**Background**

A maker of automatic wire bonders needs a floor-standing control enclosure. It stands beside the bonding table in a clean room and runs shut. Technicians change cards and service the power supply on site.

**Goals**

- Hold eight plug-in cards and at least one spare place. Cards are 233.35 x 160 x 1.6 mm, at 20.32 mm pitch, each with two 64-contact DIN 41612 type C plugs.
- Offer six 50 ohm BNC sockets, D-sub 37 and 25, and IEEE 488.
- Leave an opening of at least 270 x 75 mm at the front for a later instrument.
- Carry a 20 kg monitor on top.
- Keep the air's temperature rise under 10 K at 200 W, in a room at 15 to 30 °C.
- Remove power from valves and motor enables when the bonder's stop chain opens.

**Constraints**

- At most 430 mm wide, 930 mm deep and 900 mm high, mated plugs and cable bends included; at most 110 kg.
- The back may touch a wall. The left side has 100 mm free, and the right a 600 mm service aisle.
- Card access from the front, opening at least 90 degrees.
- Both accesses keyed, with the plant's cam locks (double-D hole, 19.3 x 16.1 mm).
- Floors are uneven by up to 5 mm and take M10 anchors. Unanchored, it must not tip at 10 degrees, monitor included.
- 120 V, 60 Hz. At most 0.1 ohm from the plug's earth pin to any touchable panel. No finger contact with mains parts during service.
- Outside wiped with diluted isopropanol.
- 150 a year. Works cost, without cards and power supply, at most 1,600 dollars; tooling at most 8,000 dollars.

---

**What has to fit, and what pushes on it**

The cards set the core. Nine places at 20.32 mm pitch span 163 mm between the outer card centres, so a cage 200 mm wide inside takes them. The supply is the heavy item. I choose a linear unit, 5 V 12 A and 24 V 5 A, because encoder and timing lines run close by and I don't want switching noise there. It weighs 16 kg, so it goes on the floor of the cabinet.

For loads I take 99 kg for the cabinet, although my pieces add up to about 75 kg, and 250 N for the monitor. A hand may pull or lean with 100 N on a door or panel.

**Where the cables go**

The back may touch a wall, so plugs can't stick out behind. In a plain box 820 mm deep with sockets on its rear wall, hoods and cable bends need about 100 mm more. With the door and its lock that makes 942 mm, over the limit. A shorter box would fit, but its signal cables would still cross the power compartment.

Instead I cut a recess 88 mm wide and 385 mm deep out of the rear left corner. The sockets sit on the rear-facing step, 8 mm behind the backplane's rear face, and never enter the power side. The cord, breaker and fan use the recess's other face.

The plan now has five outer corners, and I put a foot under each. Without the one at the step, the left tipping line would run 41 mm further in at that point.

**One fan for two heat sources**

At 200 W and 10 K, air must flow at 200 / (1.2 x 1005 x 10) = 0.017 m³/s, or 60 m³/h. A fan under the cage would cool the cards but leave the supply in still air, and a second fan costs money. So one 160 mm fan blows in high at the rear left. A bulkhead sends the air down over the supply and through a 150 x 170 mm window. A duct then turns it up between the cards. It leaves through 250 slots low on the left, about 240 cm² in all, and through the instrument opening while that is empty. I expect about 100 m³/h, which gives a 6 K rise.

**A body that is its own frame**

A frame of aluminium profiles would still need skins, so I would pay for both. I let the skins carry: base, top, front frame, left wall and rear wall in 2 mm DC01 steel, welded. At 150 a year, laser and press brake need no tools of their own, which suits the tooling limit. One thickness and one 2 mm inner radius serve all the folded steel.

The right side is open for service, so its edges need help. A sill rail and four channels close into box sections on the base. Corner posts close the two corners beside the opening, and a lock rail stiffens the top edge. Two uprights and the bulkhead also carry the top.

The skins are powder coated, which stands wiping. Earth points and threads are masked.

**Two ways in**

The side panel is 776 x 755 mm. Hinged on an upright edge, it would sweep 776 mm into a 600 mm aisle. So it stands on the sill with two tapered pins, leans in at the top and locks with a quarter turn. It weighs about 10 kg, which one person can lift. Unlocked, it tilts out 5 degrees onto a catch, so it doesn't fall on the technician.

The door is 381 x 602 mm and weighs about 4 kg. Outside hinge knuckles would collect dirt, so I put two hinges behind its folded edge, 420 mm apart. A gooseneck block of brass C360 reaches round that edge, and a 303 stainless pin turns in it. With 100 N on the free edge the hinge couple is (39 x 184 + 100 x 374) / 420, about 106 N. A slotted stay stops the door at 110 degrees. The blocks would let it reach 120, so the stay always stops it first. Leaning on the open door is the worst case: the stay acts only 94 mm from the pin, so 100 N at the free edge pulls it with 100 x 374 / 94 = 398 N. It sits below the lower hinge, which takes about 440 N. Whether the 2 mm front frame bears that at the hinge screws has still to be worked out.

Both locks carry 3 mm steel cams with ground bevels that draw door and panel onto rubber bumpers.

**The cage**

Side plates are folded 5052 aluminium; crossbars and centre rail are sawn 6063 bar. The centre rail holds the backplane between its two rows of sockets and halves its free height from 254 to 127 mm. Card guides are the one moulded piece. There are 18 per cabinet, 2,700 a year, enough to justify a simple tool with straight pull. They press into the crossbars on hexagon pegs.

**Mains and stop chain**

The cord enters through a gland to a terminal block. The live core then passes a 5 A breaker, and both poles pass a line filter on their way to the supply. At 200 W the current is at least 1.7 A, and a linear supply's power factor raises it. An aluminium cover closes over the connections on the wall. The supply's own mains connector lies outside it, so a rubber sleeve 20 mm high is stretched over the 12 mm socket and covers its joint with the plug too.

Earth leads run to door, panel, filter, supply and cover. With the panel shut, 240 mm would do for its strap, but that would have to be pulled off before the panel is lifted away, and could be forgotten. When the panel stands against the far side of the aisle, its earth tab is 674 mm across, 110 mm along and 78 mm up from the stud, or 687 mm in all. So the strap is 800 mm long and stays on. Its slack lies in a loop behind the panel.

The isolated 24 V leaves through the input/output socket and comes back through the bonder's stop contacts. Only then does it feed valves and motor enables.

Locks, feet, fan, supply, sockets, filter and breaker are bought.

**Order of building**

Channels with their weld nuts go on the base first, then sill rail, uprights, duct, left wall, bulkhead, front frame, rear wall and top. After coating come feet, bumpers, vent, fan, mains parts and supply with its rubber sleeve, then the mains cover. The connector plate is soldered up at the bench. The cage goes in through the doorway, slides on the duct's lips and is screwed to the uprights. Cards, bay frame, door and side panel follow.

**Check against the brief**

- Size: met. 390 of 430 mm wide over vent screws and side lock, 842 of 930 mm deep over the door lock, 813 of 900 mm high. Plugs and cable bends take about 100 of the recess's 385 mm.
- Mass: met, 99 kg as counted for loads, of 110 kg.
- Cards and sockets: met, nine places with eight filled, and all nine sockets.
- Instrument opening: met, 307 x 88 mm for 270 x 75 mm. It has no shelf, and an instrument in it closes one air outlet. The uprights stand 254 mm behind the front, so the buyer must give the instrument's depth.
- Monitor: 250 N allowed for. I estimate the top gives 2 to 3 mm at worst, to be tested.
- Air rise: 6 K calculated, to be tested, also with the bay filled. About 65 cm² beside the bulkhead lets some air bypass the duct.
- Stop chain: the cables carry its lines, to be tested with the backplane, cards and bonder.
- Access: met. The door opens 110 degrees where 90 are asked, and the panel lifts off within the aisle.
- Locks: met, both holes 19.3 x 16.1 mm.
- Uneven floor: met. From the nominal height the feet allow 7 mm down and 15 mm up, for 5 mm of unevenness.
- Anchors: met, two 11 mm holes.
- Tipping: met by estimate. With the centre of mass 334 mm up and 168 mm inside the nearest line along the foot pads' outer edges, it tips at 27 degrees. With a 20 kg monitor whose own centre is 200 mm above the roof, that falls to about 19 degrees if it stands centrally, and about 15 if its centre is over the roof's edge.
- Earth: about 2.06 m of 0.85 mm² cord core gives 0.042 ohm, and the panel's strap, the longest, 0.006. Joints add to that, and the vent panel, bay frame and connector plate are earthed only through their screws, so it is to be tested. The painted vent panel and bay frame each need a toothed washer under one screw head.
- Finger contact: the cover is there for it, and the rubber sleeve for the supply's own mains connector, which lies outside the cover and right beside the technicians' hands; both to be tested with a test finger.
- Wiping: met for the coated skins. Vent slots and fan guard need a vacuum cleaner.
- Clean room: not shown. The air leaves unfiltered, so the buyer must name the room's class.
- Cost: not costed; parts and mould must be priced against 1,600 and 8,000 dollars before release. Laser-cut sheet, one bend radius, bought locks and a single mould serve it.

Some weak spots stay open. At 75 kg, a push of 75 x 9.81 x 168 / 813 = 152 N at the top edge tips the unanchored cabinet, so it should be anchored in service. The side panel's earth strap crosses the aisle while the panel stands there, so technicians have to step over it, and they must tuck its slack back behind the sill before the panel goes on. The buyer must name a parking place that keeps the strap out of their way, and the slack needs a clip. And the supply at full output would add its own losses and pass 200 W, which the cooling isn't sized for. Either the buyer confirms that the load in use and the supply's losses together stay within 200 W, or fan and outlets must be sized for more.

design.py (build123d, millimetres) builds the pieces and their assembly, and ends with product, the parts list, where each made piece names the folder of its shop programs. Its other words: bodies: what moves as one, the first standing still; joins: how the copies of a body hold; joints: a tree, each at 0 in the pose drawn; after: joints that move first; loose: taken away before the rest moves; stops: copies that meet at the end of a range; loops: pins that close a linkage; order: each copy with the way it comes from, and how far; show: about six seconds of the product at work; comes_out: pulls right out; along: threaded on before the wire is fixed; carries: the load of its use; yearly: how many are made in a year; spec: the ratings, loads, sizes and flows of such a product; turn: leaves its place by turning; harnesses: wires and cables with their ends, holds and runs, cut to length. Part 1 of 2:

FILE: design.py
"""Wire bonder control enclosure: a welded steel cabinet with a card cage, a supply and a fan."""
from math import acos, asin, atan2, cos, degrees, hypot, radians, sin, tan

from build123d import *


# Sheet and fasteners
T, R = 2, 2  # thickness and inner bend radius
MID, BEND = T / 2, R + T
CLEAR_M3, CLEAR_M4, CLEAR_M5, CLEAR_M10, CLINCH_HOLE, STUD_HOLE = 3.2, 4.5, 5.5, 11, 5.4, 4

# Body; the cabinet's sheets share their origin, on the floor under the front left corner
WIDTH, DEPTH, HEIGHT, FLOOR_GAP = 381, 820, 813, 15
STEP_X, STEP_Y = 88, 435
RIM = 20
POST_W, POST_HOLE = 37, 8
RAIL_L, RAIL_W, LOCK_RAIL_Z = DEPTH - 2 * RIM - 10, 24, 744
DOORWAY_X, DOORWAY_Z, DOORWAY_R = (19, 341), (62, 630), 50
BAY_Z, BAY_FRAME, BAY_OPENING, BAY_SCREWS = 736.5, (357, 127), (307, 88), (329, 70)

# Channels, feet and uprights
CHANNEL_W, CHANNEL_H, CHANNEL_IN = 60, RIM - T, 5
FRONT_CHANNEL_Y, STEP_CHANNEL_Y, SUPPLY_CHANNEL_Y, REAR_CHANNEL_Y = 60, 395, 463, 783
FOOT_IN, FOOT_PAD, FOOT_STEM, WELD_NUT_H, WELD_NUT_HOLE = 29, (40, 8), 55, 8, 12.5
DECK_Z = FLOOR_GAP + T + CHANNEL_H
UPRIGHT_W, UPRIGHT_D, UPRIGHT_SPAN, RACK_UNIT = 36, 25, 250, 44.45
UPRIGHT_TAB, TAB_PLAY = 16, 0.25

# Door, side panel and locks
DOOR_Z, DOOR_H, DOOR_D, AJAR, OPEN = 345, 602, 14, 13, 110
STAND_OFF = 18  # from the face of door or panel to the flange that it shuts on
PANEL_W, PANEL_H, PANEL_D = DEPTH - 2 * RIM - 4, HEIGHT - FLOOR_GAP - 2 * RIM - 3, 17
PANEL_PINS, PIN_IN, PIN_SLOT, TILT = 600, 11, (5.5, 7.5), 5
CATCH_Y, CATCH_Z, CATCH_WINDOW, CATCH_GAP = 490, 754, (10, 46), 2
CATCH_T, CATCH_H, CATCH_BARB, CATCH_RAMP = 3, 12, (50, 12), 3
DOOR_LOCK_X, DOOR_LOCK_Z, SIDE_LOCK_Z = 32, 274, 766
LOCK_HOLE, LOCK_FLATS = 19.3, 16.1  # standard double-D hole of a 3/4 in cam lock
LOCK_HEAD = 23
GRIP, TAIL, TAIL_L = STAND_OFF + T + 0.1, 6.35, 2.6
CAM_REACH, CAM_W, CAM_T, CAM_GAP, CAM_WASHER = 24, 18, 3, 3, 1
CAM_LEAD, CAM_SLOPE = 1.5, 20
BUMPER_D, BUMPER_STEM, BUMPER_SQUEEZE, BUMPER_Z = 11, 4, 1, 778
LABEL, LABEL_Z = (108, 80, 0.2), 709
STRIP_Y, STRIP_W, STRIP_T, STRIP_LEGS = 497, 50, 0.3, (50, 108)

# Concealed hinges, about their pin
PIVOT_IN, HINGE_SPAN, HINGE_FREE = 6.5, 420, OPEN + 10
BLOCK_H, EYE_R, NECK_X, NECK_W, THROAT_R, BLOCK_SCREWS = 20, 4, -21, 10, 4.2, 10
BLOCK_TAP, BLOCK_DRILL = 8, 11
LUG_T, LUG_HOLE, LUG_PLAY, HINGE_BORE = 3, 4.2, 1.5, 4
PIN_D, PIN_L, PIN_HEAD, PIN_CHAMFER = 3.95, 31, (6, 1.5), 0.3
GROOVE_D, GROOVE_W, GROOVE_Z = 3.2, 0.65, BLOCK_H + 2 * LUG_T + LUG_PLAY + 0.7
PIVOT = (WIDTH - PIVOT_IN, PIVOT_IN - STAND_OFF)

# Door stay, on two shoulder screws
STAY_X, STAY_Z, STAY_IN, STAY_W, STAY_T, STAY_SLOT = 170, 74, 13, 22, 3, 5.5
STAY_BRACKET, SHOULDER = 50, (5, 4)

# Card cage for 6U x 160 Eurocards (IEC 60297) with DIN 41612 type C connectors
CAGE_X, CAGE_Y, CAGE_Z = 160, 262, 506
BAR_L, BAR_D, BAR_H, BAR_Z = 200, 20, 16, 126.8
SLOTS, PITCH = 9, 20.32
CAGE_D, EAR_OUT, EAR_SCREWS = 163, 10, 5 * RACK_UNIT
BAR_SCREWS, BAR_TAP, BAR_DRILL = 10, 10, 13
CENTRE_RAIL_D, CENTRE_RAIL_H = 10, 20
GUIDE_L, GUIDE_W, GUIDE_H, GUIDE_FLOOR, GUIDE_GROOVE = 152, 8, 4.5, 1.8, 2
PEG_HOLE, PEG_D, PEG_L = 4, 4.4, 4
CARD_L, CARD_H, BOARD_T, CARD_OUT = 160, 233.35, 1.6, 10
DIN_SPAN, DIN_ROW, DIN_SOCKET_H, UNPLUG = 133.35, 3.85, 11.5, 6
DIN_HOLE, DIN_PLUG_HOLES, DIN_SOCKET_HOLES = 2.85, (2.76, 88.9), (0.3, 90)  # set back and apart
BACKPLANE_W, BACKPLANE_Y, BACKPLANE_T = 196, (-135, 168), 2
HEADER_X, HEADER_Y = (-72, -42, -8, 34, 76), 149
EJECTOR_IN, EJECTOR_HUB, EJECTOR_WEB, EJECTOR_HOLE = 6.35, 3.5, 9.5, 2.7
SLOT_X = [(k - SLOTS // 2) * PITCH for k in range(SLOTS)]
BACKPLANE_SCREW_X = [k * PITCH for k in (-3.5, -1.5, 1.5, 3.5)]
EJECTOR_AT = (EJECTOR_IN - CARD_L / 2, CARD_H / 2 - EJECTOR_IN)
EJECT = degrees(atan2(EJECTOR_WEB, EJECTOR_HUB) - asin(EJECTOR_IN / hypot(EJECTOR_WEB, EJECTOR_HUB)))

# Cooling
VENT_SLOT, VENT_PITCH, VENT_R = (25, 4), (30, 8), 5
VENT, VENT_WINDOW, VENT_SCREWS, VENT_COUNT = (340, 240), (304, 204), (324, 224), (10, 25)
GUARD_WIRE, GUARD_PITCH, GUARD_RINGS = 1.6, 7.5, 9
FAN_W, FAN_D, FAN_BORE, FAN_HUB, FAN_SCREWS = 160, 51, 152, 64, 138.5
BULKHEAD_Y, BULKHEAD_GAP, BULKHEAD_NOTCH_X, BULKHEAD_FLANGE_Z = STEP_Y + R, 3, 335, (65, 735)
AIR_WINDOW, AIR_WINDOW_AT, GROMMET_HOLE = (150, 170), (185, 140), 25
DUCT_LIP, DUCT_TOP = 16, CAGE_Z - BAR_Z - BAR_H / 2 - 0.2

# Connector plate, with flange, screw spacing and shell of D-sub (IEC 60807-3) and IEEE 488 sockets
PLATE, PLATE_WINDOW, PLATE_SCREWS = (74, 340), (54, 306), (44, 326)
DSUB_37 = ((69.3, 12.5), 63.5, (54.8, 7.9))
DSUB_25 = ((53, 12.5), 47.04, (38.4, 7.9))
IEEE_488 = ((55, 15), 46.8, (36.5, 12))
SOCKET_AT = {DSUB_37: (13, 40), DSUB_25: (-13, 113), IEEE_488: (13, 113)}  # the host's cable leaves upward
SOCKET_BACK, BNC_BACK = 9, 14
SHELL_ROOM = 2.4  # the plug's shell enters the cut-out too
BNC_HOLE, BNC_FLAT = 9.7, 8.9  # D-hole of a 3/8-32 BNC bulkhead jack
BNC_AT = [(13, -10 - 25 * k) for k in range(6)]

# Mains parts and supply
COVER, COVER_LIP, COVER_NOTCH_X, COVER_NOTCH = (260, 170, 80), 18, -110, (40, 14)
GLAND_AT, BREAKER_AT, FILTER_AT, BLOCK_AT = (95, -50), (10, 50), (-45, -35), (85, 25)
FILTER, FILTER_STUDS, TERMINAL_BLOCK, BLOCK_STUDS, BREAKER = (52, 45, 30), 62, (22, 24, 20), 38, (19, 40, 36)
GLAND_HOLE, BREAKER_HOLE, BREAKER_FLAT, TAB_L, BREAKER_TABS, TOGGLE, FILTER_EARTH_X = 16.3, 12.3, 11.3, 9, 26, 26, -17
SUPPLY, SUPPLY_X, AC_AT, DC_AT, OUTLET_H = (150, 290, 130), 195, (-20, -90), (15, -125), 12
AC_SOCKET, SHROUD_WALL, SHROUD_H = (16, 12), 2, 20
PLUG_D, PLUG_L, TIE_H = 38, 75, 5
EARTH_SEAT, LUG_GAP = 1.5, 0.8  # an earth stud's flange, and the room for its ring terminal

# Nets on the backplane's cable headers, from pin 1 on; the outside sockets have the same pins
AXIS_NETS = "A AN B BN I IN PWM PWMN DIR DIRN".split()
MOTION_NETS = [f"{axis}_{net}" for axis in "XYZ" for net in AXIS_NETS] + ["ENC_5V", "GND", "ENABLE", "FIELD_GND"]
# FIELD_24V comes back as STOP through the bonder's emergency stop, limit and amplifier fault contacts, and only then feeds ENABLE and the valves
IO_NETS = [f"{way}{k}" for way in ("IN", "OUT") for k in range(8)] + ["STOP", "FIELD_24V", "FIELD_GND", "FIELD_GND"]
HOST_NETS = "DIO1 DIO2 DIO3 DIO4 EOI DAV NRFD NDAC IFC SRQ ATN GND DIO5 DIO6 DIO7 DIO8 REN".split() + 7 * ["GND"]
TIMING_NETS = [net for k in range(6) for net in (f"TRIG{k}", "GND")]
POWER_NETS = ["+5V", "+5V", "+24V", "GND", "GND", "FIELD_GND"]

UP = (Align.CENTER, Align.CENTER, Align.MIN)
DOWN = (Align.CENTER, Align.CENTER, Align.MAX)
FLIP = Rot(180, 0, 0)
FRONT, REAR, LEFT, RIGHT = (0, -1, 0), (0, 1, 0), (-1, 0, 0), (1, 0, 0)
ABOVE, BELOW = (0, 0, 1), (0, 0, -1)


def seat(x, y, z, facing):
    """A place on an upright face: its z points out of the face, its y up."""
    return Plane((x, y, z), x_dir=Vector(ABOVE).cross(Vector(facing)), z_dir=facing).location


def corners(place, spacing):
    return [place * at for at in GridLocations(*spacing, 2, 2).local_locations]


def lift(z):
    return Pos(0, 0, z)


def swing(angle):
    return Pos(*PIVOT) * Rot(0, 0, angle) * Pos(*PIVOT).inverse()


def stay_span(angle):
    """From the stay's screw on the door to its screw in the cabinet."""
    return STAY_POST.position - (swing(angle) * STAY_LUG).position


# Places; those on the door are given with the door shut, and SWING opens it
BEHIND = lift(-T) * FLIP
SWING = swing(AJAR)
DOOR = seat(WIDTH / 2, -STAND_OFF, DOOR_Z, FRONT)
PANEL = seat(WIDTH, DEPTH / 2, FLOOR_GAP + RIM + PANEL_H / 2, RIGHT)
PANEL_HEEL = seat(WIDTH - BEND, DEPTH / 2, FLOOR_GAP + RIM + BEND, REAR)
DOOR_LOCK = seat(DOOR_LOCK_X, -STAND_OFF, DOOR_LOCK_Z, FRONT)
SIDE_LOCK = seat(WIDTH, DEPTH / 2, SIDE_LOCK_Z, RIGHT) * Rot(0, 0, -90)
LOCKS = [SWING * DOOR_LOCK, SIDE_LOCK]
LOCK_PLUGS = [SWING * DOOR_LOCK, SIDE_LOCK * Rot(0, 0, -90)]
HINGES = [Pos(*PIVOT, DOOR_Z + s * HINGE_SPAN / 2) for s in (-1, 1)]
HINGE_SCREWS = [h * seat(NECK_X, T - PIVOT[1], s * BLOCK_SCREWS / 2, REAR) for h in HINGES for s in (-1, 1)]
POST_HOLES = [screw * lift(RIM - T) for screw in HINGE_SCREWS]
STAY_LUG, STAY_POST = Pos(STAY_X, T - STAND_OFF + STAY_IN, STAY_Z), Pos(STAY_X, FRONT_CHANNEL_Y, STAY_Z)
STAY_SCREWS = [SWING * STAY_LUG, STAY_POST]
STAY = Plane(STAY_SCREWS[0].position, x_dir=stay_span(AJAR), z_dir=ABOVE).location
SILL_PINS = [Pos(WIDTH - PIN_IN, (DEPTH + s * PANEL_PINS) / 2, FLOOR_GAP + RIM) for s in (-1, 1)]
DOOR_BUMPERS = [seat(12, 0, h.position.Z, FRONT) for h in HINGES]
PANEL_BUMPERS = [seat(WIDTH - STAND_OFF, p.position.Y, BUMPER_Z, RIGHT) for p in SILL_PINS]
BAY = seat(WIDTH / 2, 0, BAY_Z, FRONT)
# A foot under each outer corner of the plan, and holes for two M10 floor anchors
FEET = [Pos(FOOT_IN, FRONT_CHANNEL_Y), Pos(WIDTH - FOOT_IN, FRONT_CHANNEL_Y), Pos(STEP_X + FOOT_IN, REAR_CHANNEL_Y),
        Pos(WIDTH - FOOT_IN, REAR_CHANNEL_Y), Pos(FOOT_IN, STEP_CHANNEL_Y)]
ANCHORS = [Pos(75, FRONT_CHANNEL_Y), Pos(305, REAR_CHANNEL_Y)]
VENT_SEAT = seat(0, 230, 200, LEFT)
FAN_SEAT = seat(STEP_X, 630, 670, LEFT)
FAN = FAN_SEAT * lift(-T - FAN_D)  # it blows inward
GROMMET = seat(305, BULKHEAD_Y, 245, FRONT)
PLATE_SEAT = seat(45, STEP_Y, 625, REAR)
SOCKETS = {kind: PLATE_SEAT * Pos(*at) * Rot(0, 0, 90) for kind, at in SOCKET_AT.items()}
JACK_SCREWS = [place * Pos(s * kind[1] / 2, 0, T) for kind, place in SOCKETS.items() for s in (-1, 1)]
BNCS = [PLATE_SEAT * Pos(*at, T) for at in BNC_AT]
MAINS = seat(STEP_X + T, 620, 380, RIGHT)
GLAND, BREAKER_SEAT = MAINS * Pos(*GLAND_AT), MAINS * Pos(*BREAKER_AT)
FILTER_SEAT, BLOCK_SEAT = MAINS * Pos(*FILTER_AT), MAINS * Pos(*BLOCK_AT)
NOTCH = seat(COVER_NOTCH_X, MID - COVER[1] / 2, 0, FRONT) * Rot(0, 0, 90)  # on the cover
COVER_STUDS = (COVER[0] + COVER_LIP + 2, COVER[1] - 50)
MAINS_STUDS = ([FILTER_SEAT * Pos(0, s * FILTER_STUDS / 2) for s in (-1, 1)]
               + [BLOCK_SEAT * Pos(s * BLOCK_STUDS / 2, 0) for s in (-1, 1)] + corners(MAINS, COVER_STUDS))
SUPPLY_SEAT = Pos(SUPPLY_X, (SUPPLY_CHANNEL_Y + REAR_CHANNEL_Y) / 2, DECK_Z)
SUPPLY_SCREWS = (100, REAR_CHANNEL_Y - SUPPLY_CHANNEL_Y)
MAINS_PLUG = seat(40, 480, PLUG_D / 2, REAR)
# Earth studs for the cord, the supply, the two straps, the door, the filter and both ends of the mains cover's lead
EARTHS = [MAINS * Pos(45, -60), MAINS * Pos(-50, -110), Pos(265, FRONT_CHANNEL_Y, DECK_Z), Pos(290, FRONT_CHANNEL_Y, DECK_Z),
          SWING * seat(305, T - STAND_OFF, 170, REAR), MAINS * Pos(-105, 50), MAINS * Pos(80, 165), MAINS * Pos(80, 45, COVER[2])]
PANEL_EARTH = seat(WIDTH - T, 170, 150, LEFT)
# Tie mounts for the fan's lead, the supply's lead and the timing, DC, motion, input/output and host cables
TIE_MOUNTS = [*[seat(STEP_X + T, 455, z, RIGHT) for z in (520, 390, 260)], MAINS * Pos(COVER_NOTCH_X, -135), seat(T, 350, 645, RIGHT),
              *[seat(CAGE_X + (UPRIGHT_SPAN + UPRIGHT_W) / 2, CAGE_Y + 6, z, RIGHT) for z in (300, 450, 600)],
              *[Pos(95, y, HEIGHT - T) * FLIP * Rot(0, 0, 90) for y in (290, 330)], seat(T, 360, 738, RIGHT) * Rot(0, 0, 90)]
CAGE = Pos(CAGE_X, CAGE_Y, CAGE_Z)
CAGE_EARS = CAGE * seat(0, T - EAR_OUT, 0, FRONT)
UPRIGHTS = [Pos(CAGE_X + s * UPRIGHT_SPAN / 2, CAGE_EARS.position.Y) for s in (-1, 1)]
HALVES = [CAGE, CAGE * Rot(0, 180, 0)]
BAR_Y = (BAR_D / 2, CAGE_D - BAR_D / 2)
BAR_ENDS = [seat(BAR_L / 2 + T, y + dy * BAR_SCREWS / 2, s * BAR_Z, RIGHT) for y in BAR_Y for dy in (-1, 1) for s in (-1, 1)]
CENTRE_RAIL = Pos(0, CAGE_D - CENTRE_RAIL_D / 2)
BAR_ENDS += [CENTRE_RAIL * seat(BAR_L / 2 + T, 0, s * BAR_SCREWS / 2, RIGHT) for s in (-1, 1)]
BACKPLANE = CAGE * seat(0, CAGE_D + BACKPLANE_T, 0, FRONT)
BACKPLANE_HOLES = [(x, s * BAR_Z) for x in BACKPLANE_SCREW_X for s in (-1, 0, 1)]
DIN_AT = [(x + BOARD_T / 2 + DIN_ROW, s * DIN_SPAN / 2) for x in SLOT_X for s in (-1, 1)]
CARDS = [CAGE * seat(x - BOARD_T / 2, CARD_L / 2 - CARD_OUT, 0, RIGHT) for x in SLOT_X[:-1]]  # the last slot is spare
EJECTORS = [card * lift(BOARD_T / 2) * side * Pos(*EJECTOR_AT) for card in CARDS for side in (FLIP, Pos())]
SCREWED = (corners(BAY, BAY_SCREWS) + corners(VENT_SEAT, VENT_SCREWS) + corners(PLATE_SEAT, PLATE_SCREWS)
           + corners(CAGE_EARS, (UPRIGHT_SPAN, EAR_SCREWS)) + corners(SUPPLY_SEAT, SUPPLY_SCREWS))


# ---- Sheet-metal features

def section(*points):
    """The section of a bent sheet, from the corners of its middle line."""
    with BuildSketch(mode=Mode.PRIVATE) as sketch:
        with BuildLine():
            FilletPolyline(*points, radius=R + MID)
        trace(line_width=T)
    return sketch.sketch


def flange(start, end, *points):
    """A flange along an edge; its points lie outward (to the left of the edge) and upward."""
    along = Vector(end) - Vector(start)
    with BuildPart(mode=Mode.PRIVATE) as part:
        with BuildSketch(Plane(seat(*start, along.normalized()))):
            add(section(*points))
        extrude(amount=along.length)
    return part.part


def pan(width, height, depth):  # reliefs at the corners
    """A face at z = 0 with four edges folded back, and closed corners."""
    with BuildPart(mode=Mode.PRIVATE) as part:
        for plane, across, along in ((Plane.XZ, width, height), (Plane.YZ, height, width)):
            side = across / 2 - MID
            with BuildSketch(plane):
                add(section((-side, -depth), (-side, -MID), (side, -MID), (side, -depth)))
            extrude(amount=along / 2 - BEND, both=True)
            with BuildSketch(plane), Locations((0, -(depth + BEND) / 2)), GridLocations(2 * side, 0, 2, 1):
                Rectangle(T, depth - BEND)
            extrude(amount=along / 2 - T - 0.3, both=True)
    return part.part


def double_d(diameter, flats):
    with BuildSketch(mode=Mode.PRIVATE) as sketch:
        Circle(diameter / 2)
        Rectangle(flats, diameter, mode=Mode.INTERSECT)
    return sketch.sketch


def single_d(diameter, flat):
    with BuildSketch(mode=Mode.PRIVATE) as sketch:
        Circle(diameter / 2)
        with Locations((0, flat - diameter)):
            Rectangle(diameter + 1, diameter, mode=Mode.INTERSECT)
    return sketch.sketch


def d_shell(length, width, slope=80, radius=2.5):
    """Its length is measured over the rounded corners."""
    with BuildSketch(mode=Mode.PRIVATE) as sketch:
        Trapezoid(length + 2 * radius * (1 / tan(radians(slope / 2)) - 1), width, slope)
        fillet(sketch.vertices(), radius)
    return sketch.sketch


# ---- Body

def make_base():
    edge, right = T + BEND, WIDTH - BEND
    plan = [(right, edge), (edge, edge), (edge, STEP_Y - edge), (STEP_X + edge, STEP_Y - edge), (STEP_X + edge, DEPTH - edge), (right, DEPTH - edge)]
    flanged = [plan[0:2], ((edge, RIM + T), plan[2]), (plan[2], (STEP_X - RIM, STEP_Y - edge)),
               ((STEP_X + edge, STEP_Y + edge), (STEP_X + edge, DEPTH - RIM - T)), plan[4:6], ((right, DEPTH - RIM), (right, RIM))]
    with BuildPart() as part:
        with BuildSketch(Plane.XY.offset(FLOOR_GAP)):
            Polygon(*plan, align=None)
        extrude(amount=T, dir=ABOVE)
        for a, b in flanged:
            add(flange((*a, FLOOR_GAP), (*b, FLOOR_GAP), (-T, MID), (R + MID, MID), (R + MID, RIM)))
        with BuildSketch(Plane.XY.offset(FLOOR_GAP)):
            with Locations(*FEET, *ANCHORS):
                Circle(CLEAR_M10 / 2)
            with Locations(*UPRIGHTS), Locations((0, MID)):
                Rectangle(UPRIGHT_TAB + TAB_PLAY, T + TAB_PLAY)
        extrude(amount=T, mode=Mode.SUBTRACT)
    return part.part


def make_top():
    with BuildPart() as part:
        with BuildSketch(Plane.XY.offset(HEIGHT)) as plan:
            Polygon((0, 0), (WIDTH, 0), (WIDTH, DEPTH), (STEP_X, DEPTH), (STEP_X, STEP_Y), (0, STEP_Y), align=None)
            fillet(plan.vertices(), BEND)
            with Locations((WIDTH, DEPTH / 2)):
                Rectangle(2 * BEND, DEPTH - 2 * RIM, mode=Mode.SUBTRACT)
                with GridLocations(0, DEPTH - 2 * RIM + T, 1, 2):  # bend reliefs
                    SlotOverall(2 * (BEND + T), T, mode=Mode.SUBTRACT)
        extrude(amount=-T)
        add(flange((WIDTH, DEPTH - RIM, HEIGHT), (WIDTH, RIM, HEIGHT), (-BEND - T, -MID), (-MID, -MID), (-MID, -RIM)))
    return part.part


def make_sill_rail():
    start, end = [(WIDTH - T, y, DECK_Z) for y in (REAR_CHANNEL_Y - CHANNEL_W / 2, FRONT_CHANNEL_Y + CHANNEL_W / 2)]
    with BuildPart() as part:
        add(flange(start, end, (0, -MID), (MID - RAIL_W, -MID), (MID - RAIL_W, T - RIM)))
        with BuildSketch(*SILL_PINS), Locations(((CLEAR_M4 - PIN_SLOT[0]) / 2, 0)):
            RectangleRounded(*PIN_SLOT, 2)
        extrude(amount=-T, mode=Mode.SUBTRACT)
    return part.part


def make_lock_rail():
    start, end = [(WIDTH - STAND_OFF, (DEPTH + s * RAIL_L) / 2, HEIGHT - T) for s in (1, -1)]
    with BuildPart() as part:
        add(flange(start, end, (-RAIL_W, -MID), (-MID, -MID), (-MID, LOCK_RAIL_Z - HEIGHT + T)))
        with BuildSketch(Plane.YZ.offset(WIDTH - STAND_OFF)):  # ways for the unlocked cam and for the catch
            with Locations((DEPTH / 2, LOCK_RAIL_Z)):
                RectangleRounded(2 * (CAM_REACH + 2 * CAM_GAP), 2 * (SIDE_LOCK_Z - LOCK_RAIL_Z + CAM_GAP) + CAM_W, 3)
            with Locations((CATCH_Y, CATCH_Z + CATCH_WINDOW[1] / 2)):
                RectangleRounded(*CATCH_WINDOW, 2)
        extrude(amount=-T, mode=Mode.SUBTRACT)
        with Locations(*PANEL_BUMPERS):
            Hole(BUMPER_STEM / 2, T)
    return part.part


def wall(*points):
    """An upright sheet from the base's underside to the top."""
    with BuildPart(mode=Mode.PRIVATE) as part:
        with BuildSketch(Plane.XY.offset(FLOOR_GAP)):
            add(section(*points))
        extrude(amount=HEIGHT - T - FLOOR_GAP)
    return part.part


def make_front_frame():
    """Its left edge laps inside the left wall, as the rear wall's does."""
    with BuildPart() as part:
        add(wall((T + MID, RIM), (T + MID, MID), (WIDTH - MID, MID), (WIDTH - MID, RIM)))
        with BuildSketch(Plane.XZ):
            with Locations((sum(DOORWAY_X) / 2, sum(DOORWAY_Z) / 2)):
                RectangleRounded(DOORWAY_X[1] - DOORWAY_X[0], DOORWAY_Z[1] - DOORWAY_Z[0], DOORWAY_R)
            with Locations((WIDTH / 2, BAY_Z)):
                RectangleRounded(BAY_OPENING[0] + 4, BAY_OPENING[1] + 4, 2)
        extrude(amount=-T, mode=Mode.SUBTRACT)
        for places, d in ((corners(BAY, BAY_SCREWS), CLINCH_HOLE), (HINGE_SCREWS, CLEAR_M4), (DOOR_BUMPERS, BUMPER_STEM)):
            with Locations(*places):
                Hole(d / 2, T)
    return part.part


def make_left_wall():
    with BuildPart() as part:
        add(wall((MID, BEND), (MID, STEP_Y - MID), (STEP_X + MID, STEP_Y - MID), (STEP_X + MID, DEPTH - BEND)))
        for place, window in ((VENT_SEAT, VENT_WINDOW), (PLATE_SEAT, PLATE_WINDOW)):
            with BuildSketch(place):
                RectangleRounded(*window, 4)
            extrude(amount=-T, mode=Mode.SUBTRACT)
        for places, d in ((corners(VENT_SEAT, VENT_SCREWS) + corners(PLATE_SEAT, PLATE_SCREWS), CLINCH_HOLE),
                          ([FAN_SEAT], FAN_BORE), (corners(FAN_SEAT, (FAN_SCREWS, FAN_SCREWS)), CLEAR_M5),
                          (MAINS_STUDS, STUD_HOLE), ([GLAND], GLAND_HOLE)):
            with Locations(*places):
                Hole(d / 2, T)
        with BuildSketch(BREAKER_SEAT):
            add(single_d(BREAKER_HOLE, BREAKER_FLAT))
        extrude(amount=-T, mode=Mode.SUBTRACT)
    return part.part


def make_rear_wall():
    return wall((STEP_X + T + MID, DEPTH - RIM), (STEP_X + T + MID, DEPTH - MID), (WIDTH - MID, DEPTH - MID), (WIDTH - MID, DEPTH - RIM))


def channel(y, left, right):
    """Welded on the base, it closes into a box beam, level with the sill."""
    side = CHANNEL_W / 2 - MID
    with BuildPart(mode=Mode.PRIVATE) as part:
        with BuildSketch(seat(left, y, DECK_Z, RIGHT)):
            add(section((-side, -CHANNEL_H), (-side, -MID), (side, -MID), (side, -CHANNEL_H)))
        extrude(amount=right - left)
        for places, d in ((FEET, WELD_NUT_HOLE), (ANCHORS, CLEAR_M10), (corners(SUPPLY_SEAT, SUPPLY_SCREWS), CLINCH_HOLE)):
            with Locations(*places):
                Hole(d / 2)
    return part.part


def make_front_channel():
    return channel(FRONT_CHANNEL_Y, CHANNEL_IN, WIDTH - CHANNEL_IN)


def make_step_channel():
    return channel(STEP_CHANNEL_Y, CHANNEL_IN, FOOT_IN + RIM)


def make_supply_channel():
    return channel(SUPPLY_CHANNEL_Y, STEP_X + CHANNEL_IN, WIDTH - T - RAIL_W)


def make_rear_channel():
    return channel(REAR_CHANNEL_Y, STEP_X + CHANNEL_IN, WIDTH - CHANNEL_IN)


def make_bulkhead():
    """It carries the top, and sends the fan's air down over the supply to its window."""
    left, notch, right = STEP_X + T, BULKHEAD_NOTCH_X, WIDTH - T - BULKHEAD_GAP - MID
    low, high = BULKHEAD_FLANGE_Z
    with BuildPart() as part:
        with BuildSketch(Plane.XZ.offset(-BULKHEAD_Y)):
            Polygon((left, DECK_Z), (notch, DECK_Z), (notch, HEIGHT - T), (left, HEIGHT - T), align=None)
            with Locations(AIR_WINDOW_AT):
                RectangleRounded(*AIR_WINDOW, 10, mode=Mode.SUBTRACT)
        extrude(amount=-T)
        with BuildSketch(Plane.XY.offset(low)):
            add(section((notch, BULKHEAD_Y + MID), (right, BULKHEAD_Y + MID), (right, BULKHEAD_Y + T - RIM)))
        extrude(amount=high - low)
        with Locations(GROMMET):
            Hole(GROMMET_HOLE / 2, T)
    return part.part


def make_air_duct():
    """It turns the air up between the cards. Its width spaces the uprights, and the cage slides in on its lips."""
    left, right = [CAGE_X + s * (UPRIGHT_SPAN - UPRIGHT_W - T) / 2 for s in (-1, 1)]
    front, rear = CAGE_Y + BEND + MID, STEP_Y - T - BEND
    with BuildPart() as part:
        with BuildSketch(Plane.XY.offset(FLOOR_GAP + T)):
            add(section((left, rear), (left, front), (right, front), (right, STEP_Y - T)))
        extrude(amount=DUCT_TOP - BEND - FLOOR_GAP - 2 * T)
        for a, b in (((left, rear), (left, CAGE_Y + BAR_D)), ((right, CAGE_Y + BAR_D), (right, rear))):
            add(flange((*a, DUCT_TOP), (*b, DUCT_TOP), (0, -BEND - 2 * T), (0, -MID), (DUCT_LIP - MID, -MID)))
        with BuildSketch(seat(STAY_X - 18, front, STAY_Z, FRONT)):  # way for the door stay's tail
            SlotOverall(90, 22)
        extrude(amount=MID, both=True, mode=Mode.SUBTRACT)
    return part.part


def make_upright():
    side = UPRIGHT_W / 2 - MID
    with BuildPart() as part:
        with BuildSketch(Plane.XY.offset(FLOOR_GAP + T)):
            add(section((-side, UPRIGHT_D), (-side, MID), (side, MID), (side, UPRIGHT_D)))
        extrude(amount=HEIGHT - FLOOR_GAP - 2 * T)
        with Locations((0, MID, FLOOR_GAP)):  # a tab for the base's slot
            Box(UPRIGHT_TAB, T, T, align=UP)
        with Locations(*[seat(0, 0, CAGE_Z + EAR_SCREWS / 2 - k * RACK_UNIT, FRONT) for k in range(13)]):
            Hole(CLINCH_HOLE / 2, T)
    return part.part


def make_corner_post():
    """Welded in, it closes a corner beside the side opening into a box; the hinge screws pass its holes."""
    with BuildPart() as part:
        with BuildSketch(Plane.XY.offset(FLOOR_GAP + RIM)):
            add(section((WIDTH - POST_W + MID, T), (WIDTH - POST_W + MID, RIM - MID), (WIDTH - T, RIM - MID)))
        extrude(amount=HEIGHT - T - FLOOR_GAP - RIM)
        with Locations(*POST_HOLES):
            Hole(POST_HOLE / 2, T)
    return part.part


def make_bay_frame():
    with BuildPart() as part:
        with BuildSketch():
            RectangleRounded(*BAY_FRAME, 1)
            RectangleRounded(*BAY_OPENING, 1, mode=Mode.SUBTRACT)
        extrude(amount=T)
        with GridLocations(*BAY_SCREWS, 2, 2):
            Hole(CLEAR_M4 / 2)
    return part.part


# ---- Door, side panel, hinges and locks

def make_door():
    with BuildPart() as part:
        add(pan(WIDTH, DOOR_H, DOOR_D))
        with BuildSketch(DOOR.inverse() * DOOR_LOCK):
            add(double_d(LOCK_HOLE, LOCK_FLATS))
        extrude(amount=-T, mode=Mode.SUBTRACT)
    return part.part


def make_side_panel():
    with BuildPart() as part:
        add(pan(PANEL_W, PANEL_H, PANEL_D))
        with BuildSketch(PANEL.inverse() * SIDE_LOCK):
            add(double_d(LOCK_HOLE, LOCK_FLATS))
        extrude(amount=-T, mode=Mode.SUBTRACT)
        with Locations(*[PANEL.inverse() * pin for pin in SILL_PINS]):
            Hole(STUD_HOLE / 2, T)
    return part.part


def make_panel_catch():
    """Its barb meets the lock rail and keeps the unlocked panel from falling; lifting the panel with its pins off the sill frees it."""
    heel, tilt = PANEL_HEEL.position, radians(TILT)
    barb = heel.X - (STAND_OFF + T - BEND) * cos(tilt) - (CATCH_Z - heel.Z) * sin(tilt)
    root, nose = WIDTH - T, barb - CATCH_BARB[0]
    with BuildPart() as part:
        with BuildSketch() as outline:
            Polygon((root, 0), (root, CATCH_H), (barb, CATCH_H), (nose, 0), (nose, CATCH_RAMP - CATCH_BARB[1]), (barb, -CATCH_BARB[1]), (barb, 0), align=None)
            fillet(outline.vertices().group_by(Axis.X)[0], 4)
        extrude(amount=CATCH_T / 2, both=True)
    return part.part


def make_label():
    with BuildPart() as part:
        with BuildSketch():
            RectangleRounded(*LABEL[:2], 2)
        extrude(amount=LABEL[2])
    return part.part


def make_hinge_block():
    """A gooseneck round the door's folded edge, which is still clear of it when the stay stops the door."""
    tip = Vector(PIVOT_IN - T, DOOR_D - PIVOT_IN)
    slant = HINGE_FREE + degrees(atan2(tip.Y, tip.X) - acos(EYE_R / tip.length))
    inner, outer, foot = NECK_X + NECK_W / 2, NECK_X - NECK_W / 2, -PIVOT[1]
    with BuildPart() as part:
        with BuildSketch() as profile:
            with BuildLine():
                eye = CenterArc((0, 0), EYE_R, -90, 90 + slant)
                stop = PolarLine(eye @ 1, (eye @ 1).X - inner, slant + 90, length_mode=LengthMode.HORIZONTAL)
                Polyline(stop @ 1, (inner, foot), (outer, foot), (outer, -EYE_R), eye @ 0)
            make_face()
            fillet(profile.vertices().sort_by_distance(stop @ 1)[0], THROAT_R)
            fillet(profile.vertices().sort_by_distance((outer, -EYE_R, 0))[0], 3)
        extrude(amount=BLOCK_H / 2, both=True)
        Hole(HINGE_BORE / 2)
        with Locations(*[seat(NECK_X, foot, s * BLOCK_SCREWS / 2, REAR) for s in (-1, 1)]):
            Hole(4 / 2, BLOCK_TAP)
            Hole(3.3 / 2, BLOCK_DRILL)
    return part.part


def make_hinge_lug():
    side = PIVOT_IN - T
    with BuildPart() as part:
        with BuildSketch() as outline:
            Polygon((-14, -side), (side, -side), (side, 8), (-2, 8), (-14, 0), align=None)
            chamfer(outline.vertices().sort_by_distance((side, -side, 0))[0], R)
        extrude(amount=LUG_T)
        Hole(LUG_HOLE / 2)
    return part.part


def make_hinge_pin():
    with BuildPart() as part:
        Cylinder(PIN_HEAD[0] / 2, PIN_HEAD[1], align=UP)
        Cylinder(PIN_D / 2, PIN_L, align=DOWN)
        chamfer(part.edges().sort_by(Axis.Z)[0], PIN_CHAMFER)
        with BuildSketch(Plane.XY.offset(-GROOVE_Z)):  # for a DIN 6799 clip
            Circle(PIN_D)
            Circle(GROOVE_D / 2, mode=Mode.SUBTRACT)
        extrude(amount=-GROOVE_W, mode=Mode.SUBTRACT)
    return part.part


def make_door_stay():
    """The far end of its slot stops the open door."""
    near, far = stay_span(0).length - STAY_W / 2, stay_span(OPEN).length + SHOULDER[0] / 2
    with BuildPart() as part:
        with BuildSketch():
            SlotCenterPoint((far / 2, 0), (far, 0), STAY_W)
            Circle(STAY_SLOT / 2, mode=Mode.SUBTRACT)
            with Locations(((near + far) / 2, 0)):
                SlotOverall(far - near, STAY_SLOT, mode=Mode.SUBTRACT)
        extrude(amount=STAY_T)
    return part.part


def make_stay_lug():
    with BuildPart() as part:
        with BuildSketch() as outline:
            Trapezoid(STAY_BRACKET, 2 * STAY_IN, 70)
            fillet(outline.vertices().group_by(Axis.Y)[-1], 5)
        extrude(amount=-T)
        Hole(LUG_HOLE / 2)
    return part.part


def make_stay_bracket():
    side, foot = STAY_BRACKET / 2 - MID, DECK_Z - STAY_Z
    with BuildPart() as part:
        with BuildSketch(Plane.XZ):
            add(section((-side, foot), (-side, -MID), (side, -MID), (side, foot)))
        extrude(amount=STAY_BRACKET / 2, both=True)
        Hole(LUG_HOLE / 2)
    return part.part


def cam_blank():
    with BuildPart(mode=Mode.PRIVATE) as part:
        with BuildSketch():
            with Locations((0, (CAM_W / 2 - CAM_REACH) / 2)):
                SlotOverall(CAM_REACH + CAM_W / 2, CAM_W, rotation=90)
            Rectangle(TAIL + 0.3, TAIL + 0.3, mode=Mode.SUBTRACT)
        extrude(amount=-CAM_T)
    return part.part


def make_lock_cam():
    """Its bevelled edges draw door or panel onto the bumpers."""
    edge = CAM_W / 2
    with BuildPart() as part:
        add(cam_blank())
        with BuildSketch(Plane.XZ):
            Polygon((edge, -CAM_LEAD), (edge, 0), (edge - CAM_LEAD / tan(radians(CAM_SLOPE)), 0), align=None)
            mirror(about=Plane.YZ)
        extrude(amount=CAM_REACH, both=True, mode=Mode.SUBTRACT)
    return part.part


# ---- Card cage and boards

def make_cage_side():
    with BuildPart() as part:
        with BuildSketch():
            add(section((UPRIGHT_SPAN / 2 + 9, MID - EAR_OUT), (BAR_L / 2 + MID, MID - EAR_OUT), (BAR_L / 2 + MID, CAGE_D + 3)))
        extrude(amount=BAR_Z + BAR_H / 2, both=True)
        with Locations(*BAR_ENDS):
            Hole(CLEAR_M4 / 2, T)
        with Locations(*[seat(UPRIGHT_SPAN / 2, -EAR_OUT, s * EAR_SCREWS / 2, FRONT) for s in (-1, 1)]):
            Hole(5 / 2, T)
    return part.part


def make_crossbar():
    ends = [seat(s * BAR_L / 2, y * BAR_SCREWS / 2, 0, (s, 0, 0)) for s in (-1, 1) for y in (-1, 1)]
    with BuildPart() as part:
        Box(BAR_L, BAR_D, BAR_H)
        with Locations(*[(x, 0, BAR_H / 2) for x in SLOT_X]):
            Hole(PEG_HOLE / 2, PEG_L + 1)
        for places, thread, core in ((ends, 4, 3.3), ([seat(x, BAR_D / 2, 0, REAR) for x in BACKPLANE_SCREW_X], 3, 2.5)):
            with Locations(*places):
                Hole(thread / 2, BAR_TAP)
                Hole(core / 2, BAR_DRILL)
    return part.part


def make_centre_rail():
    """It holds the backplane between its two rows of sockets."""
    ends = [seat(s * BAR_L / 2, 0, z * BAR_SCREWS / 2, (s, 0, 0)) for s in (-1, 1) for z in (-1, 1)]
    with BuildPart() as part:
        Box(BAR_L, CENTRE_RAIL_D, CENTRE_RAIL_H)
        with Locations(*ends):
            Hole(4 / 2, BAR_TAP)
            Hole(3.3 / 2, BAR_DRILL)
        with Locations(*[seat(x, 0, 0, REAR) for x in BACKPLANE_SCREW_X]):
            Hole(3 / 2)
    return part.part


def make_card_guide():
    end, half = GUIDE_L / 2, GUIDE_GROOVE / 2
    with BuildPart() as part:
        with BuildSketch():
            Rectangle(GUIDE_W, GUIDE_L)
        extrude(amount=GUIDE_H, taper=1)
        with BuildSketch(Plane.XY.offset(GUIDE_FLOOR)):  # the groove flares at both ends
            Rectangle(GUIDE_GROOVE, GUIDE_L)
            with PolarLocations(0, 2):
                Polygon((-half, end - 6), (half, end - 6), (2 * half, end), (-2 * half, end), align=None)
        extrude(amount=GUIDE_H, mode=Mode.SUBTRACT)
        with BuildSketch(), GridLocations(0, CAGE_D - BAR_D, 1, 2):  # the pegs' six edges crush in the round holes
            RegularPolygon(PEG_D / 2, 6)
        extrude(amount=-PEG_L)
        chamfer(part.edges().group_by(Axis.Z)[0], 0.5)
    return part.part


def make_backplane():
    with BuildPart() as part:
        with Locations((0, sum(BACKPLANE_Y) / 2)):
            Box(BACKPLANE_W, BACKPLANE_Y[1] - BACKPLANE_Y[0], BACKPLANE_T, align=UP)
        with Locations(*BACKPLANE_HOLES):
            Hole(CLEAR_M3 / 2)
        with Locations(*[(x - DIN_SOCKET_HOLES[0], y) for x, y in DIN_AT]), GridLocations(0, DIN_SOCKET_HOLES[1], 1, 2):
            Hole(DIN_HOLE / 2)
    return part.part


def make_card():
    with BuildPart() as part:
        Box(CARD_L, CARD_H, BOARD_T, align=UP)
        with Locations(*[(EJECTOR_AT[0], s * EJECTOR_AT[1]) for s in (-1, 1)]):
            Hole(EJECTOR_HOLE / 2)
        with Locations((CARD_L / 2 - DIN_PLUG_HOLES[0], 0)), GridLocations(0, DIN_SPAN, 1, 2), GridLocations(0, DIN_PLUG_HOLES[1], 1, 2):
            Hole(DIN_HOLE / 2)
    return part.part


# ---- Covers and plates

def make_vent_panel():
    with BuildPart() as part:
        with BuildSketch():
            RectangleRounded(*VENT, VENT_R)
            with GridLocations(*VENT_PITCH, *VENT_COUNT):
                SlotOverall(*VENT_SLOT, mode=Mode.SUBTRACT)
            with GridLocations(*VENT_SCREWS, 2, 2):
                Circle(CLEAR_M4 / 2, mode=Mode.SUBTRACT)
        extrude(amount=T)
    return part.part


def make_connector_plate():
    with BuildPart() as part:
        with BuildSketch():
            RectangleRounded(*PLATE, 3)
            with GridLocations(*PLATE_SCREWS, 2, 2):
                Circle(CLEAR_M4 / 2, mode=Mode.SUBTRACT)
            with Locations(*BNC_AT):
                add(single_d(BNC_HOLE, BNC_FLAT), mode=Mode.SUBTRACT)
            for (_, screws, shell), at in SOCKET_AT.items():
                with Locations(Pos(*at) * Rot(0, 0, 90)):
                    add(d_shell(shell[0] + SHELL_ROOM, shell[1] + SHELL_ROOM), mode=Mode.SUBTRACT)
                    with GridLocations(screws, 0, 2, 1):
                        Circle(CLEAR_M3 / 2, mode=Mode.SUBTRACT)
        extrude(amount=T)
    return part.part


def make_mains_cover():
    x, y, z = COVER[0] / 2 - MID, COVER[1] / 2 - MID, COVER[2] - MID
    lip = COVER[0] / 2 + COVER_LIP
    with BuildPart() as part:
        with BuildSketch(Plane.XZ):
            add(section((-lip, MID), (-x, MID), (-x, z), (x, z), (x, MID), (lip, MID)))
        extrude(amount=COVER[1] / 2 - BEND, both=True)
        with BuildSketch(Plane.YZ):
            add(section((-y, 0.5), (-y, z), (y, z), (y, 0.5)))
        extrude(amount=COVER[0] / 2 - BEND, both=True)
        with BuildSketch(NOTCH):  # way out for the supply's lead
            SlotOverall(*COVER_NOTCH)
        extrude(amount=MID, both=True, mode=Mode.SUBTRACT)
        with GridLocations(*COVER_STUDS, 2, 2):
            Hole(5 / 2, T)
    return part.part


# ---- Bought parts

def make_screw(d, length, head_d, head_h, key=0):
    """A socket screw if it has a key size, else a pan head with a cross recess."""
    with BuildPart() as part:
        Cylinder(head_d / 2, head_h, align=UP)
        fillet(part.edges().sort_by(Axis.Z)[-1], 0.4 if head_h == d else 0.55 * head_h)
        Cylinder(d / 2, length, align=DOWN)
        with BuildSketch(Plane.XY.offset(head_h)):
            if key:
                RegularPolygon(key / 2, 6, major_radius=False)
            else:
                Rectangle(d, d / 5)
                Rectangle(d / 5, d)
        extrude(amount=-head_h / 2, mode=Mode.SUBTRACT)
    return part.part


def make_nut(d, flats, height):
    with BuildPart() as part:
        with BuildSketch():
            RegularPolygon(flats / 2, 6, major_radius=False)
        extrude(amount=height)
        Hole(d / 2)
    return part.part


def make_round(*steps, bore=0):
    """A round part from steps of (diameter, from z, to z)."""
    with BuildPart() as part:
        for d, low, high in steps:
            with Locations(lift(low)):
                Cylinder(d / 2, high - low, align=UP)
        if bore:
            Hole(bore / 2)
    return part.part


def make_foot():
    """It is set from inside the cabinet, by a key in the end of its stem."""
    with BuildPart() as part:
        add(make_round((FOOT_PAD[0], 0, FOOT_PAD[1]), (10, 0, FOOT_STEM)))
        with BuildSketch(Plane.XY.offset(FOOT_STEM)):
            RegularPolygon(5 / 2, 6, major_radius=False)
        extrude(amount=-6, mode=Mode.SUBTRACT)
    return part.part


def make_panel_pin():
    with BuildPart() as part:
        add(make_round((6, -0.5, 0), (STUD_HOLE, 0, 12)))
        chamfer(part.edges().sort_by(Axis.Z)[-1], 1.25, 4, reference=part.faces().sort_by(Axis.Z)[-1])
    return part.part


def make_panel_strip():
    """A length of tape that seals the side panel for transport; it is peeled off before the panel is opened."""
    with BuildPart() as part:
        with BuildSketch(Plane.XZ):
            with BuildLine():
                FilletPolyline((-STRIP_LEGS[0], STRIP_T / 2), (STRIP_T / 2, STRIP_T / 2), (STRIP_T / 2, -STRIP_LEGS[1]), radius=BEND + STRIP_T / 2)
            trace(line_width=STRIP_T)
        extrude(amount=STRIP_W / 2, both=True)
    return part.part


def make_earth_tab():
    with BuildPart() as part:
        Cylinder(11 / 2, EARTH_SEAT, align=UP)
        Box(6.3, 0.8, EARTH_SEAT + TAB_L, align=UP)
    return part.part


def make_shoulder_screw():
    with BuildPart() as part:
        add(lift(SHOULDER[1]) * make_screw(4, SHOULDER[1] + 8, 9, 4, 2.5))
        Cylinder(SHOULDER[0] / 2, SHOULDER[1], align=UP)
    return part.part


def make_edge_grommet():
    with BuildPart() as part:
        for grow, half, mode in ((4, MID + 1, Mode.ADD), (5, MID, Mode.SUBTRACT), (0, MID, Mode.ADD), (-3, MID + 1, Mode.SUBTRACT)):
            with BuildSketch():
                SlotOverall(COVER_NOTCH[0] + grow, COVER_NOTCH[1] + grow)
            extrude(amount=half, both=True, mode=mode)
        split(bisect_by=Plane.YZ.offset(0.5))
    return part.part


def make_e_clip():
    with BuildPart() as part:
        add(make_round((7, 0, 0.6), bore=GROOVE_D))
        Box(7, 2.7, 2, align=(Align.MIN, Align.CENTER, Align.CENTER), mode=Mode.SUBTRACT)
    return part.part


def make_lock_body():
    with BuildPart() as part:
        Cylinder(LOCK_HEAD / 2, 4, align=UP)
        fillet(part.edges().sort_by(Axis.Z)[-1], 3)
        with BuildSketch():
            add(double_d(19, 15.9))
        extrude(amount=-17)
        with Locations(lift(4)):
            CounterBoreHole(11 / 2, 14 / 2, 3)
    return part.part


def make_lock_plug():
    with BuildPart() as part:
        add(make_round((13.9, 1, 4), (10.9, -GRIP, 1), (13, -GRIP, -17.1)))
        with Locations(lift(-GRIP)):
            Box(TAIL, TAIL, TAIL_L, align=DOWN)
            Hole(4 / 2, 7)
        with Locations(lift(4)):
            Box(2, 8.5, 14, align=DOWN, mode=Mode.SUBTRACT)
    return part.part


def make_din_socket():
    with BuildPart() as part:
        Box(10.5, 95, 4, align=UP)
        Box(8.5, 85, DIN_SOCKET_H, align=UP)
    return part.part


def make_din_plug():
    """Its origin lies on the card's top face at the rear edge."""
    floor = CAGE_D + CARD_OUT - CARD_L - DIN_SOCKET_H
    with BuildPart() as part:
        Box(5.3, 94, 6, align=(Align.MAX, Align.CENTER, Align.MIN))
        with BuildSketch(seat(0, 0, DIN_ROW, RIGHT)):
            Rectangle(87.5, 11.1)
        extrude(amount=7.4)
        with BuildSketch(seat(floor, 0, DIN_ROW, RIGHT)):
            Rectangle(85.3, 8.8)
        extrude(amount=7.4, mode=Mode.SUBTRACT)
    return part.part


def make_ejector():
    """A forked lever on the card's corner; its toe bears on the crossbar."""
    with BuildPart() as part:
        with BuildSketch() as outline:
            Polygon((EJECTOR_HUB, -EJECTOR_HUB), (EJECTOR_HUB, 13), (-EJECTOR_HUB, 13), (-10, 0), (-10, -22), (-14, -30),
                    (-11, -31), (-EJECTOR_IN, -23), (-EJECTOR_IN, -9), align=None)
            fillet(outline.vertices().group_by(Axis.Y)[-1], 1.5)
        extrude(amount=3, both=True)
        with BuildSketch():
            Polygon((-EJECTOR_IN, -23), (5, -23), (5, EJECTOR_WEB), (-12, EJECTOR_WEB), (-12, -3), (-EJECTOR_IN, -3), align=None)
        extrude(amount=BOARD_T / 2 + 0.1, both=True, mode=Mode.SUBTRACT)
        Hole(2.5 / 2)
    return part.part


def make_fan_frame():
    with BuildPart() as part:
        with BuildSketch():
            RectangleRounded(FAN_W, FAN_W, 8)
            Circle(FAN_BORE / 2, mode=Mode.SUBTRACT)
            with GridLocations(FAN_SCREWS, FAN_SCREWS, 2, 2):
                Circle(CLEAR_M5 / 2, mode=Mode.SUBTRACT)
        extrude(amount=FAN_D)
        Box(FAN_W, 6, 4, align=UP)
        Box(6, FAN_W, 4, align=UP)
        add(make_round((FAN_HUB, 0, 6), (8, 6, 30)))
    return part.part


def make_fan_rotor():
    with BuildPart() as part:
        add(make_round((FAN_HUB, 6.1, FAN_D - 4)))
        with Locations(lift(FAN_D / 2 + 1)), PolarLocations(50, 5):
            Box(46, 40, 2, rotation=(45, 0, 0))
        Hole(8.1 / 2, 31)
    return part.part


def make_fan_guard():
    reach = hypot(FAN_SCREWS, FAN_SCREWS) / 2
    with BuildPart() as part:
        with PolarLocations(reach, 4, 45):
            add(make_round((10, 0, T), bore=CLEAR_M5))
        with Locations(lift(MID)), PolarLocations((reach + 8) / 2, 4, 45):
            Cylinder(0.9, reach - 16, rotation=(0, 90, 0))
        with Locations(lift(T)):
            for k in range(GUARD_RINGS):
                Torus(FAN_BORE / 2 - k * GUARD_PITCH, GUARD_WIRE / 2)
    return part.part


def make_socket(plate, screws, shell):
    with BuildPart() as part:
        with BuildSketch():
            RectangleRounded(*plate, 1)
        extrude(amount=-4)
        with BuildSketch(Plane.XY.offset(-SOCKET_BACK)):
            add(d_shell(*shell))
        extrude(amount=SOCKET_BACK + 6)
        with GridLocations(screws, 0, 2, 1):
            Hole(3 / 2)
    return part.part


def make_jack_screw(d, flats, height):
    with BuildPart() as part:
        add(make_nut(d, flats, height))
        add(make_round((3, -6, 0), (d, 0, 1)))
    return part.part


def make_bnc_socket():
    with BuildPart() as part:
        add(make_round((12.7, 0, 2), (9.6, 2, 14), (5, -BNC_BACK, 0)))
        with BuildSketch():
            add(single_d(BNC_HOLE - 0.2, BNC_FLAT - 0.2))
        extrude(amount=-9)
        with Locations(lift(10)):
            Cylinder(1, 11, rotation=(0, 90, 0))
        with Locations(lift(14)):
            Hole(8.3 / 2, 8.4)
    return part.part


def make_supply():
    with BuildPart() as part:
        Box(*SUPPLY, align=UP)
        with GridLocations(SUPPLY[0], 18, 2, 15):  # heat sinks on both sides
            Box(30, 12, SUPPLY[2], align=UP, mode=Mode.SUBTRACT)
        Box(SUPPLY_SCREWS[0] + 20, SUPPLY_SCREWS[1] + 20, T, align=UP)
        for at, length in ((AC_AT, AC_SOCKET[0]), (DC_AT, 72)):  # mains socket and output terminals
            with Locations((*at, SUPPLY[2])):
                Box(length, AC_SOCKET[1], OUTLET_H, align=UP)
        with GridLocations(*SUPPLY_SCREWS, 2, 2):
            Hole(5 / 2)
    return part.part


def make_mains_shroud():
    """A rubber sleeve stretched over the supply's mains socket and the joint with its plug."""
    with BuildPart() as part:
        Box(AC_SOCKET[0] + 2 * SHROUD_WALL, AC_SOCKET[1] + 2 * SHROUD_WALL, SHROUD_H, align=UP)
        Box(*AC_SOCKET, SHROUD_H, align=UP, mode=Mode.SUBTRACT)
    return part.part


def make_line_filter():
    with BuildPart() as part:
        Box(*FILTER, align=UP)
        Box(14, FILTER_STUDS + 12, T, align=UP)
        with Locations(lift(FILTER[2] / 2)), GridLocations(0, FILTER[1] / 2, 1, 2):
            Box(FILTER[0] + 2 * TAB_L, 6.3, 0.8)
        with Locations((FILTER_EARTH_X, FILTER[1] / 2, FILTER[2] / 2)):
            Box(6.3, 2 * TAB_L, 0.8)
        with GridLocations(0, FILTER_STUDS, 1, 2):
            Hole(CLEAR_M4 / 2)
    return part.part


def make_terminal_block():
    with BuildPart() as part:
        Box(*TERMINAL_BLOCK, align=UP)
        Box(BLOCK_STUDS + 12, TERMINAL_BLOCK[1], T, align=UP)
        with GridLocations(BLOCK_STUDS, 0, 2, 1):
            Hole(CLEAR_M4 / 2)
    return part.part


def make_breaker():
    with BuildPart() as part:
        Box(*BREAKER, align=UP)
        with BuildSketch():
            add(single_d(BREAKER_HOLE - 0.3, BREAKER_FLAT - 0.3))
            Circle(8 / 2, mode=Mode.SUBTRACT)
        extrude(amount=-12)
        with Locations(lift(BREAKER[2])), GridLocations(0, BREAKER_TABS, 1, 2):
            Box(6.3, 0.8, TAB_L, align=UP)
    return part.part


def make_breaker_toggle():
    with BuildPart() as part:
        Sphere(7.9 / 2)
        Cone(2, 1.6, 14, align=DOWN)
    return part.part


def make_gland():
    with BuildPart() as part:
        add(make_round((16, -8, 0), (15.2, 0, 5.5), (21.2, 5.5, 25), bore=8))
        chamfer(part.edges().group_by(Axis.Z)[-1].sort_by(SortBy.RADIUS)[-1], 3)
        add(make_nut(8, 19, 3.5))
    return part.part


def make_mains_plug():
    with BuildPart() as part:
        Cylinder(PLUG_D / 2, PLUG_L, align=UP)
        chamfer(part.edges().sort_by(Axis.Z)[-1], 8)
        with PolarLocations(8.5, 3):
            Box(1.5, 6.5, 17, align=DOWN)
    return part.part

def make_tie_mount():
    with BuildPart() as part:
        with BuildSketch(Plane.YZ):
            with BuildLine():
                FilletPolyline((-13, 0.5), (-4.5, 0.5), (-4.5, TIE_H - 0.5), (4.5, TIE_H - 0.5), (4.5, 0.5), (13, 0.5), radius=1.5)
            trace(line_width=1)
        extrude(amount=4, both=True)
    return part.part


if __name__ == "__main__":
    upright, cage_side, crossbar = make_upright(), make_cage_side(), make_crossbar()
    hinge_block, hinge_lug, hinge_pin, e_clip = make_hinge_block(), make_hinge_lug(), make_hinge_pin(), make_e_clip()
    lock_body, lock_plug, lock_cam, fan_guard = make_lock_body(), make_lock_plug(), make_lock_cam(), make_fan_guard()
    guide, card, ejector, din_socket, din_plug = make_card_guide(), make_card(), make_ejector(), make_din_socket(), make_din_plug()
    bnc, foot, tie_mount = make_bnc_socket(), make_foot(), make_tie_mount()
    pan_m3, pan_m4, long_m4 = make_screw(3, 8, 5.6, 2.4), make_screw(4, 8, 8, 3.1), make_screw(4, 10, 8, 3.1)
    nut_m4, nut_m5 = make_nut(4, 7, 3.2), make_nut(5, 8, 4.7)
    clinch_nut = make_round((CLINCH_HOLE, -0.9, 0), (7.9, 0, 2), bore=4)
    bumper = make_round((BUMPER_D, 0, STAND_OFF - T + BUMPER_SQUEEZE), (BUMPER_STEM, -T, 0), (BUMPER_STEM + 1.4, -T - 2, -T))
    earth_stud = make_round((11, 0, EARTH_SEAT), (5, 0, 11))
    pin_top = lift(BLOCK_H / 2 + LUG_T)
    assembly = Compound(children=[
        Location() * make_base(),  # Base-1
        Location() * make_top(),  # Top-1
        Location() * make_front_frame(),  # Front frame-1
        Location() * make_left_wall(),  # Left wall-1
        Location() * make_rear_wall(),  # Rear wall-1
        Location() * make_sill_rail(),  # Sill rail-1
        Location() * make_lock_rail(),  # Lock rail-1
        *[p * make_corner_post() for p in (Location(), Pos(0, DEPTH, HEIGHT - T + FLOOR_GAP + RIM) * FLIP)],  # Corner post
        Location() * make_front_channel(),  # Front channel-1
        Location() * make_step_channel(),  # Step channel-1
        Location() * make_supply_channel(),  # Supply channel-1
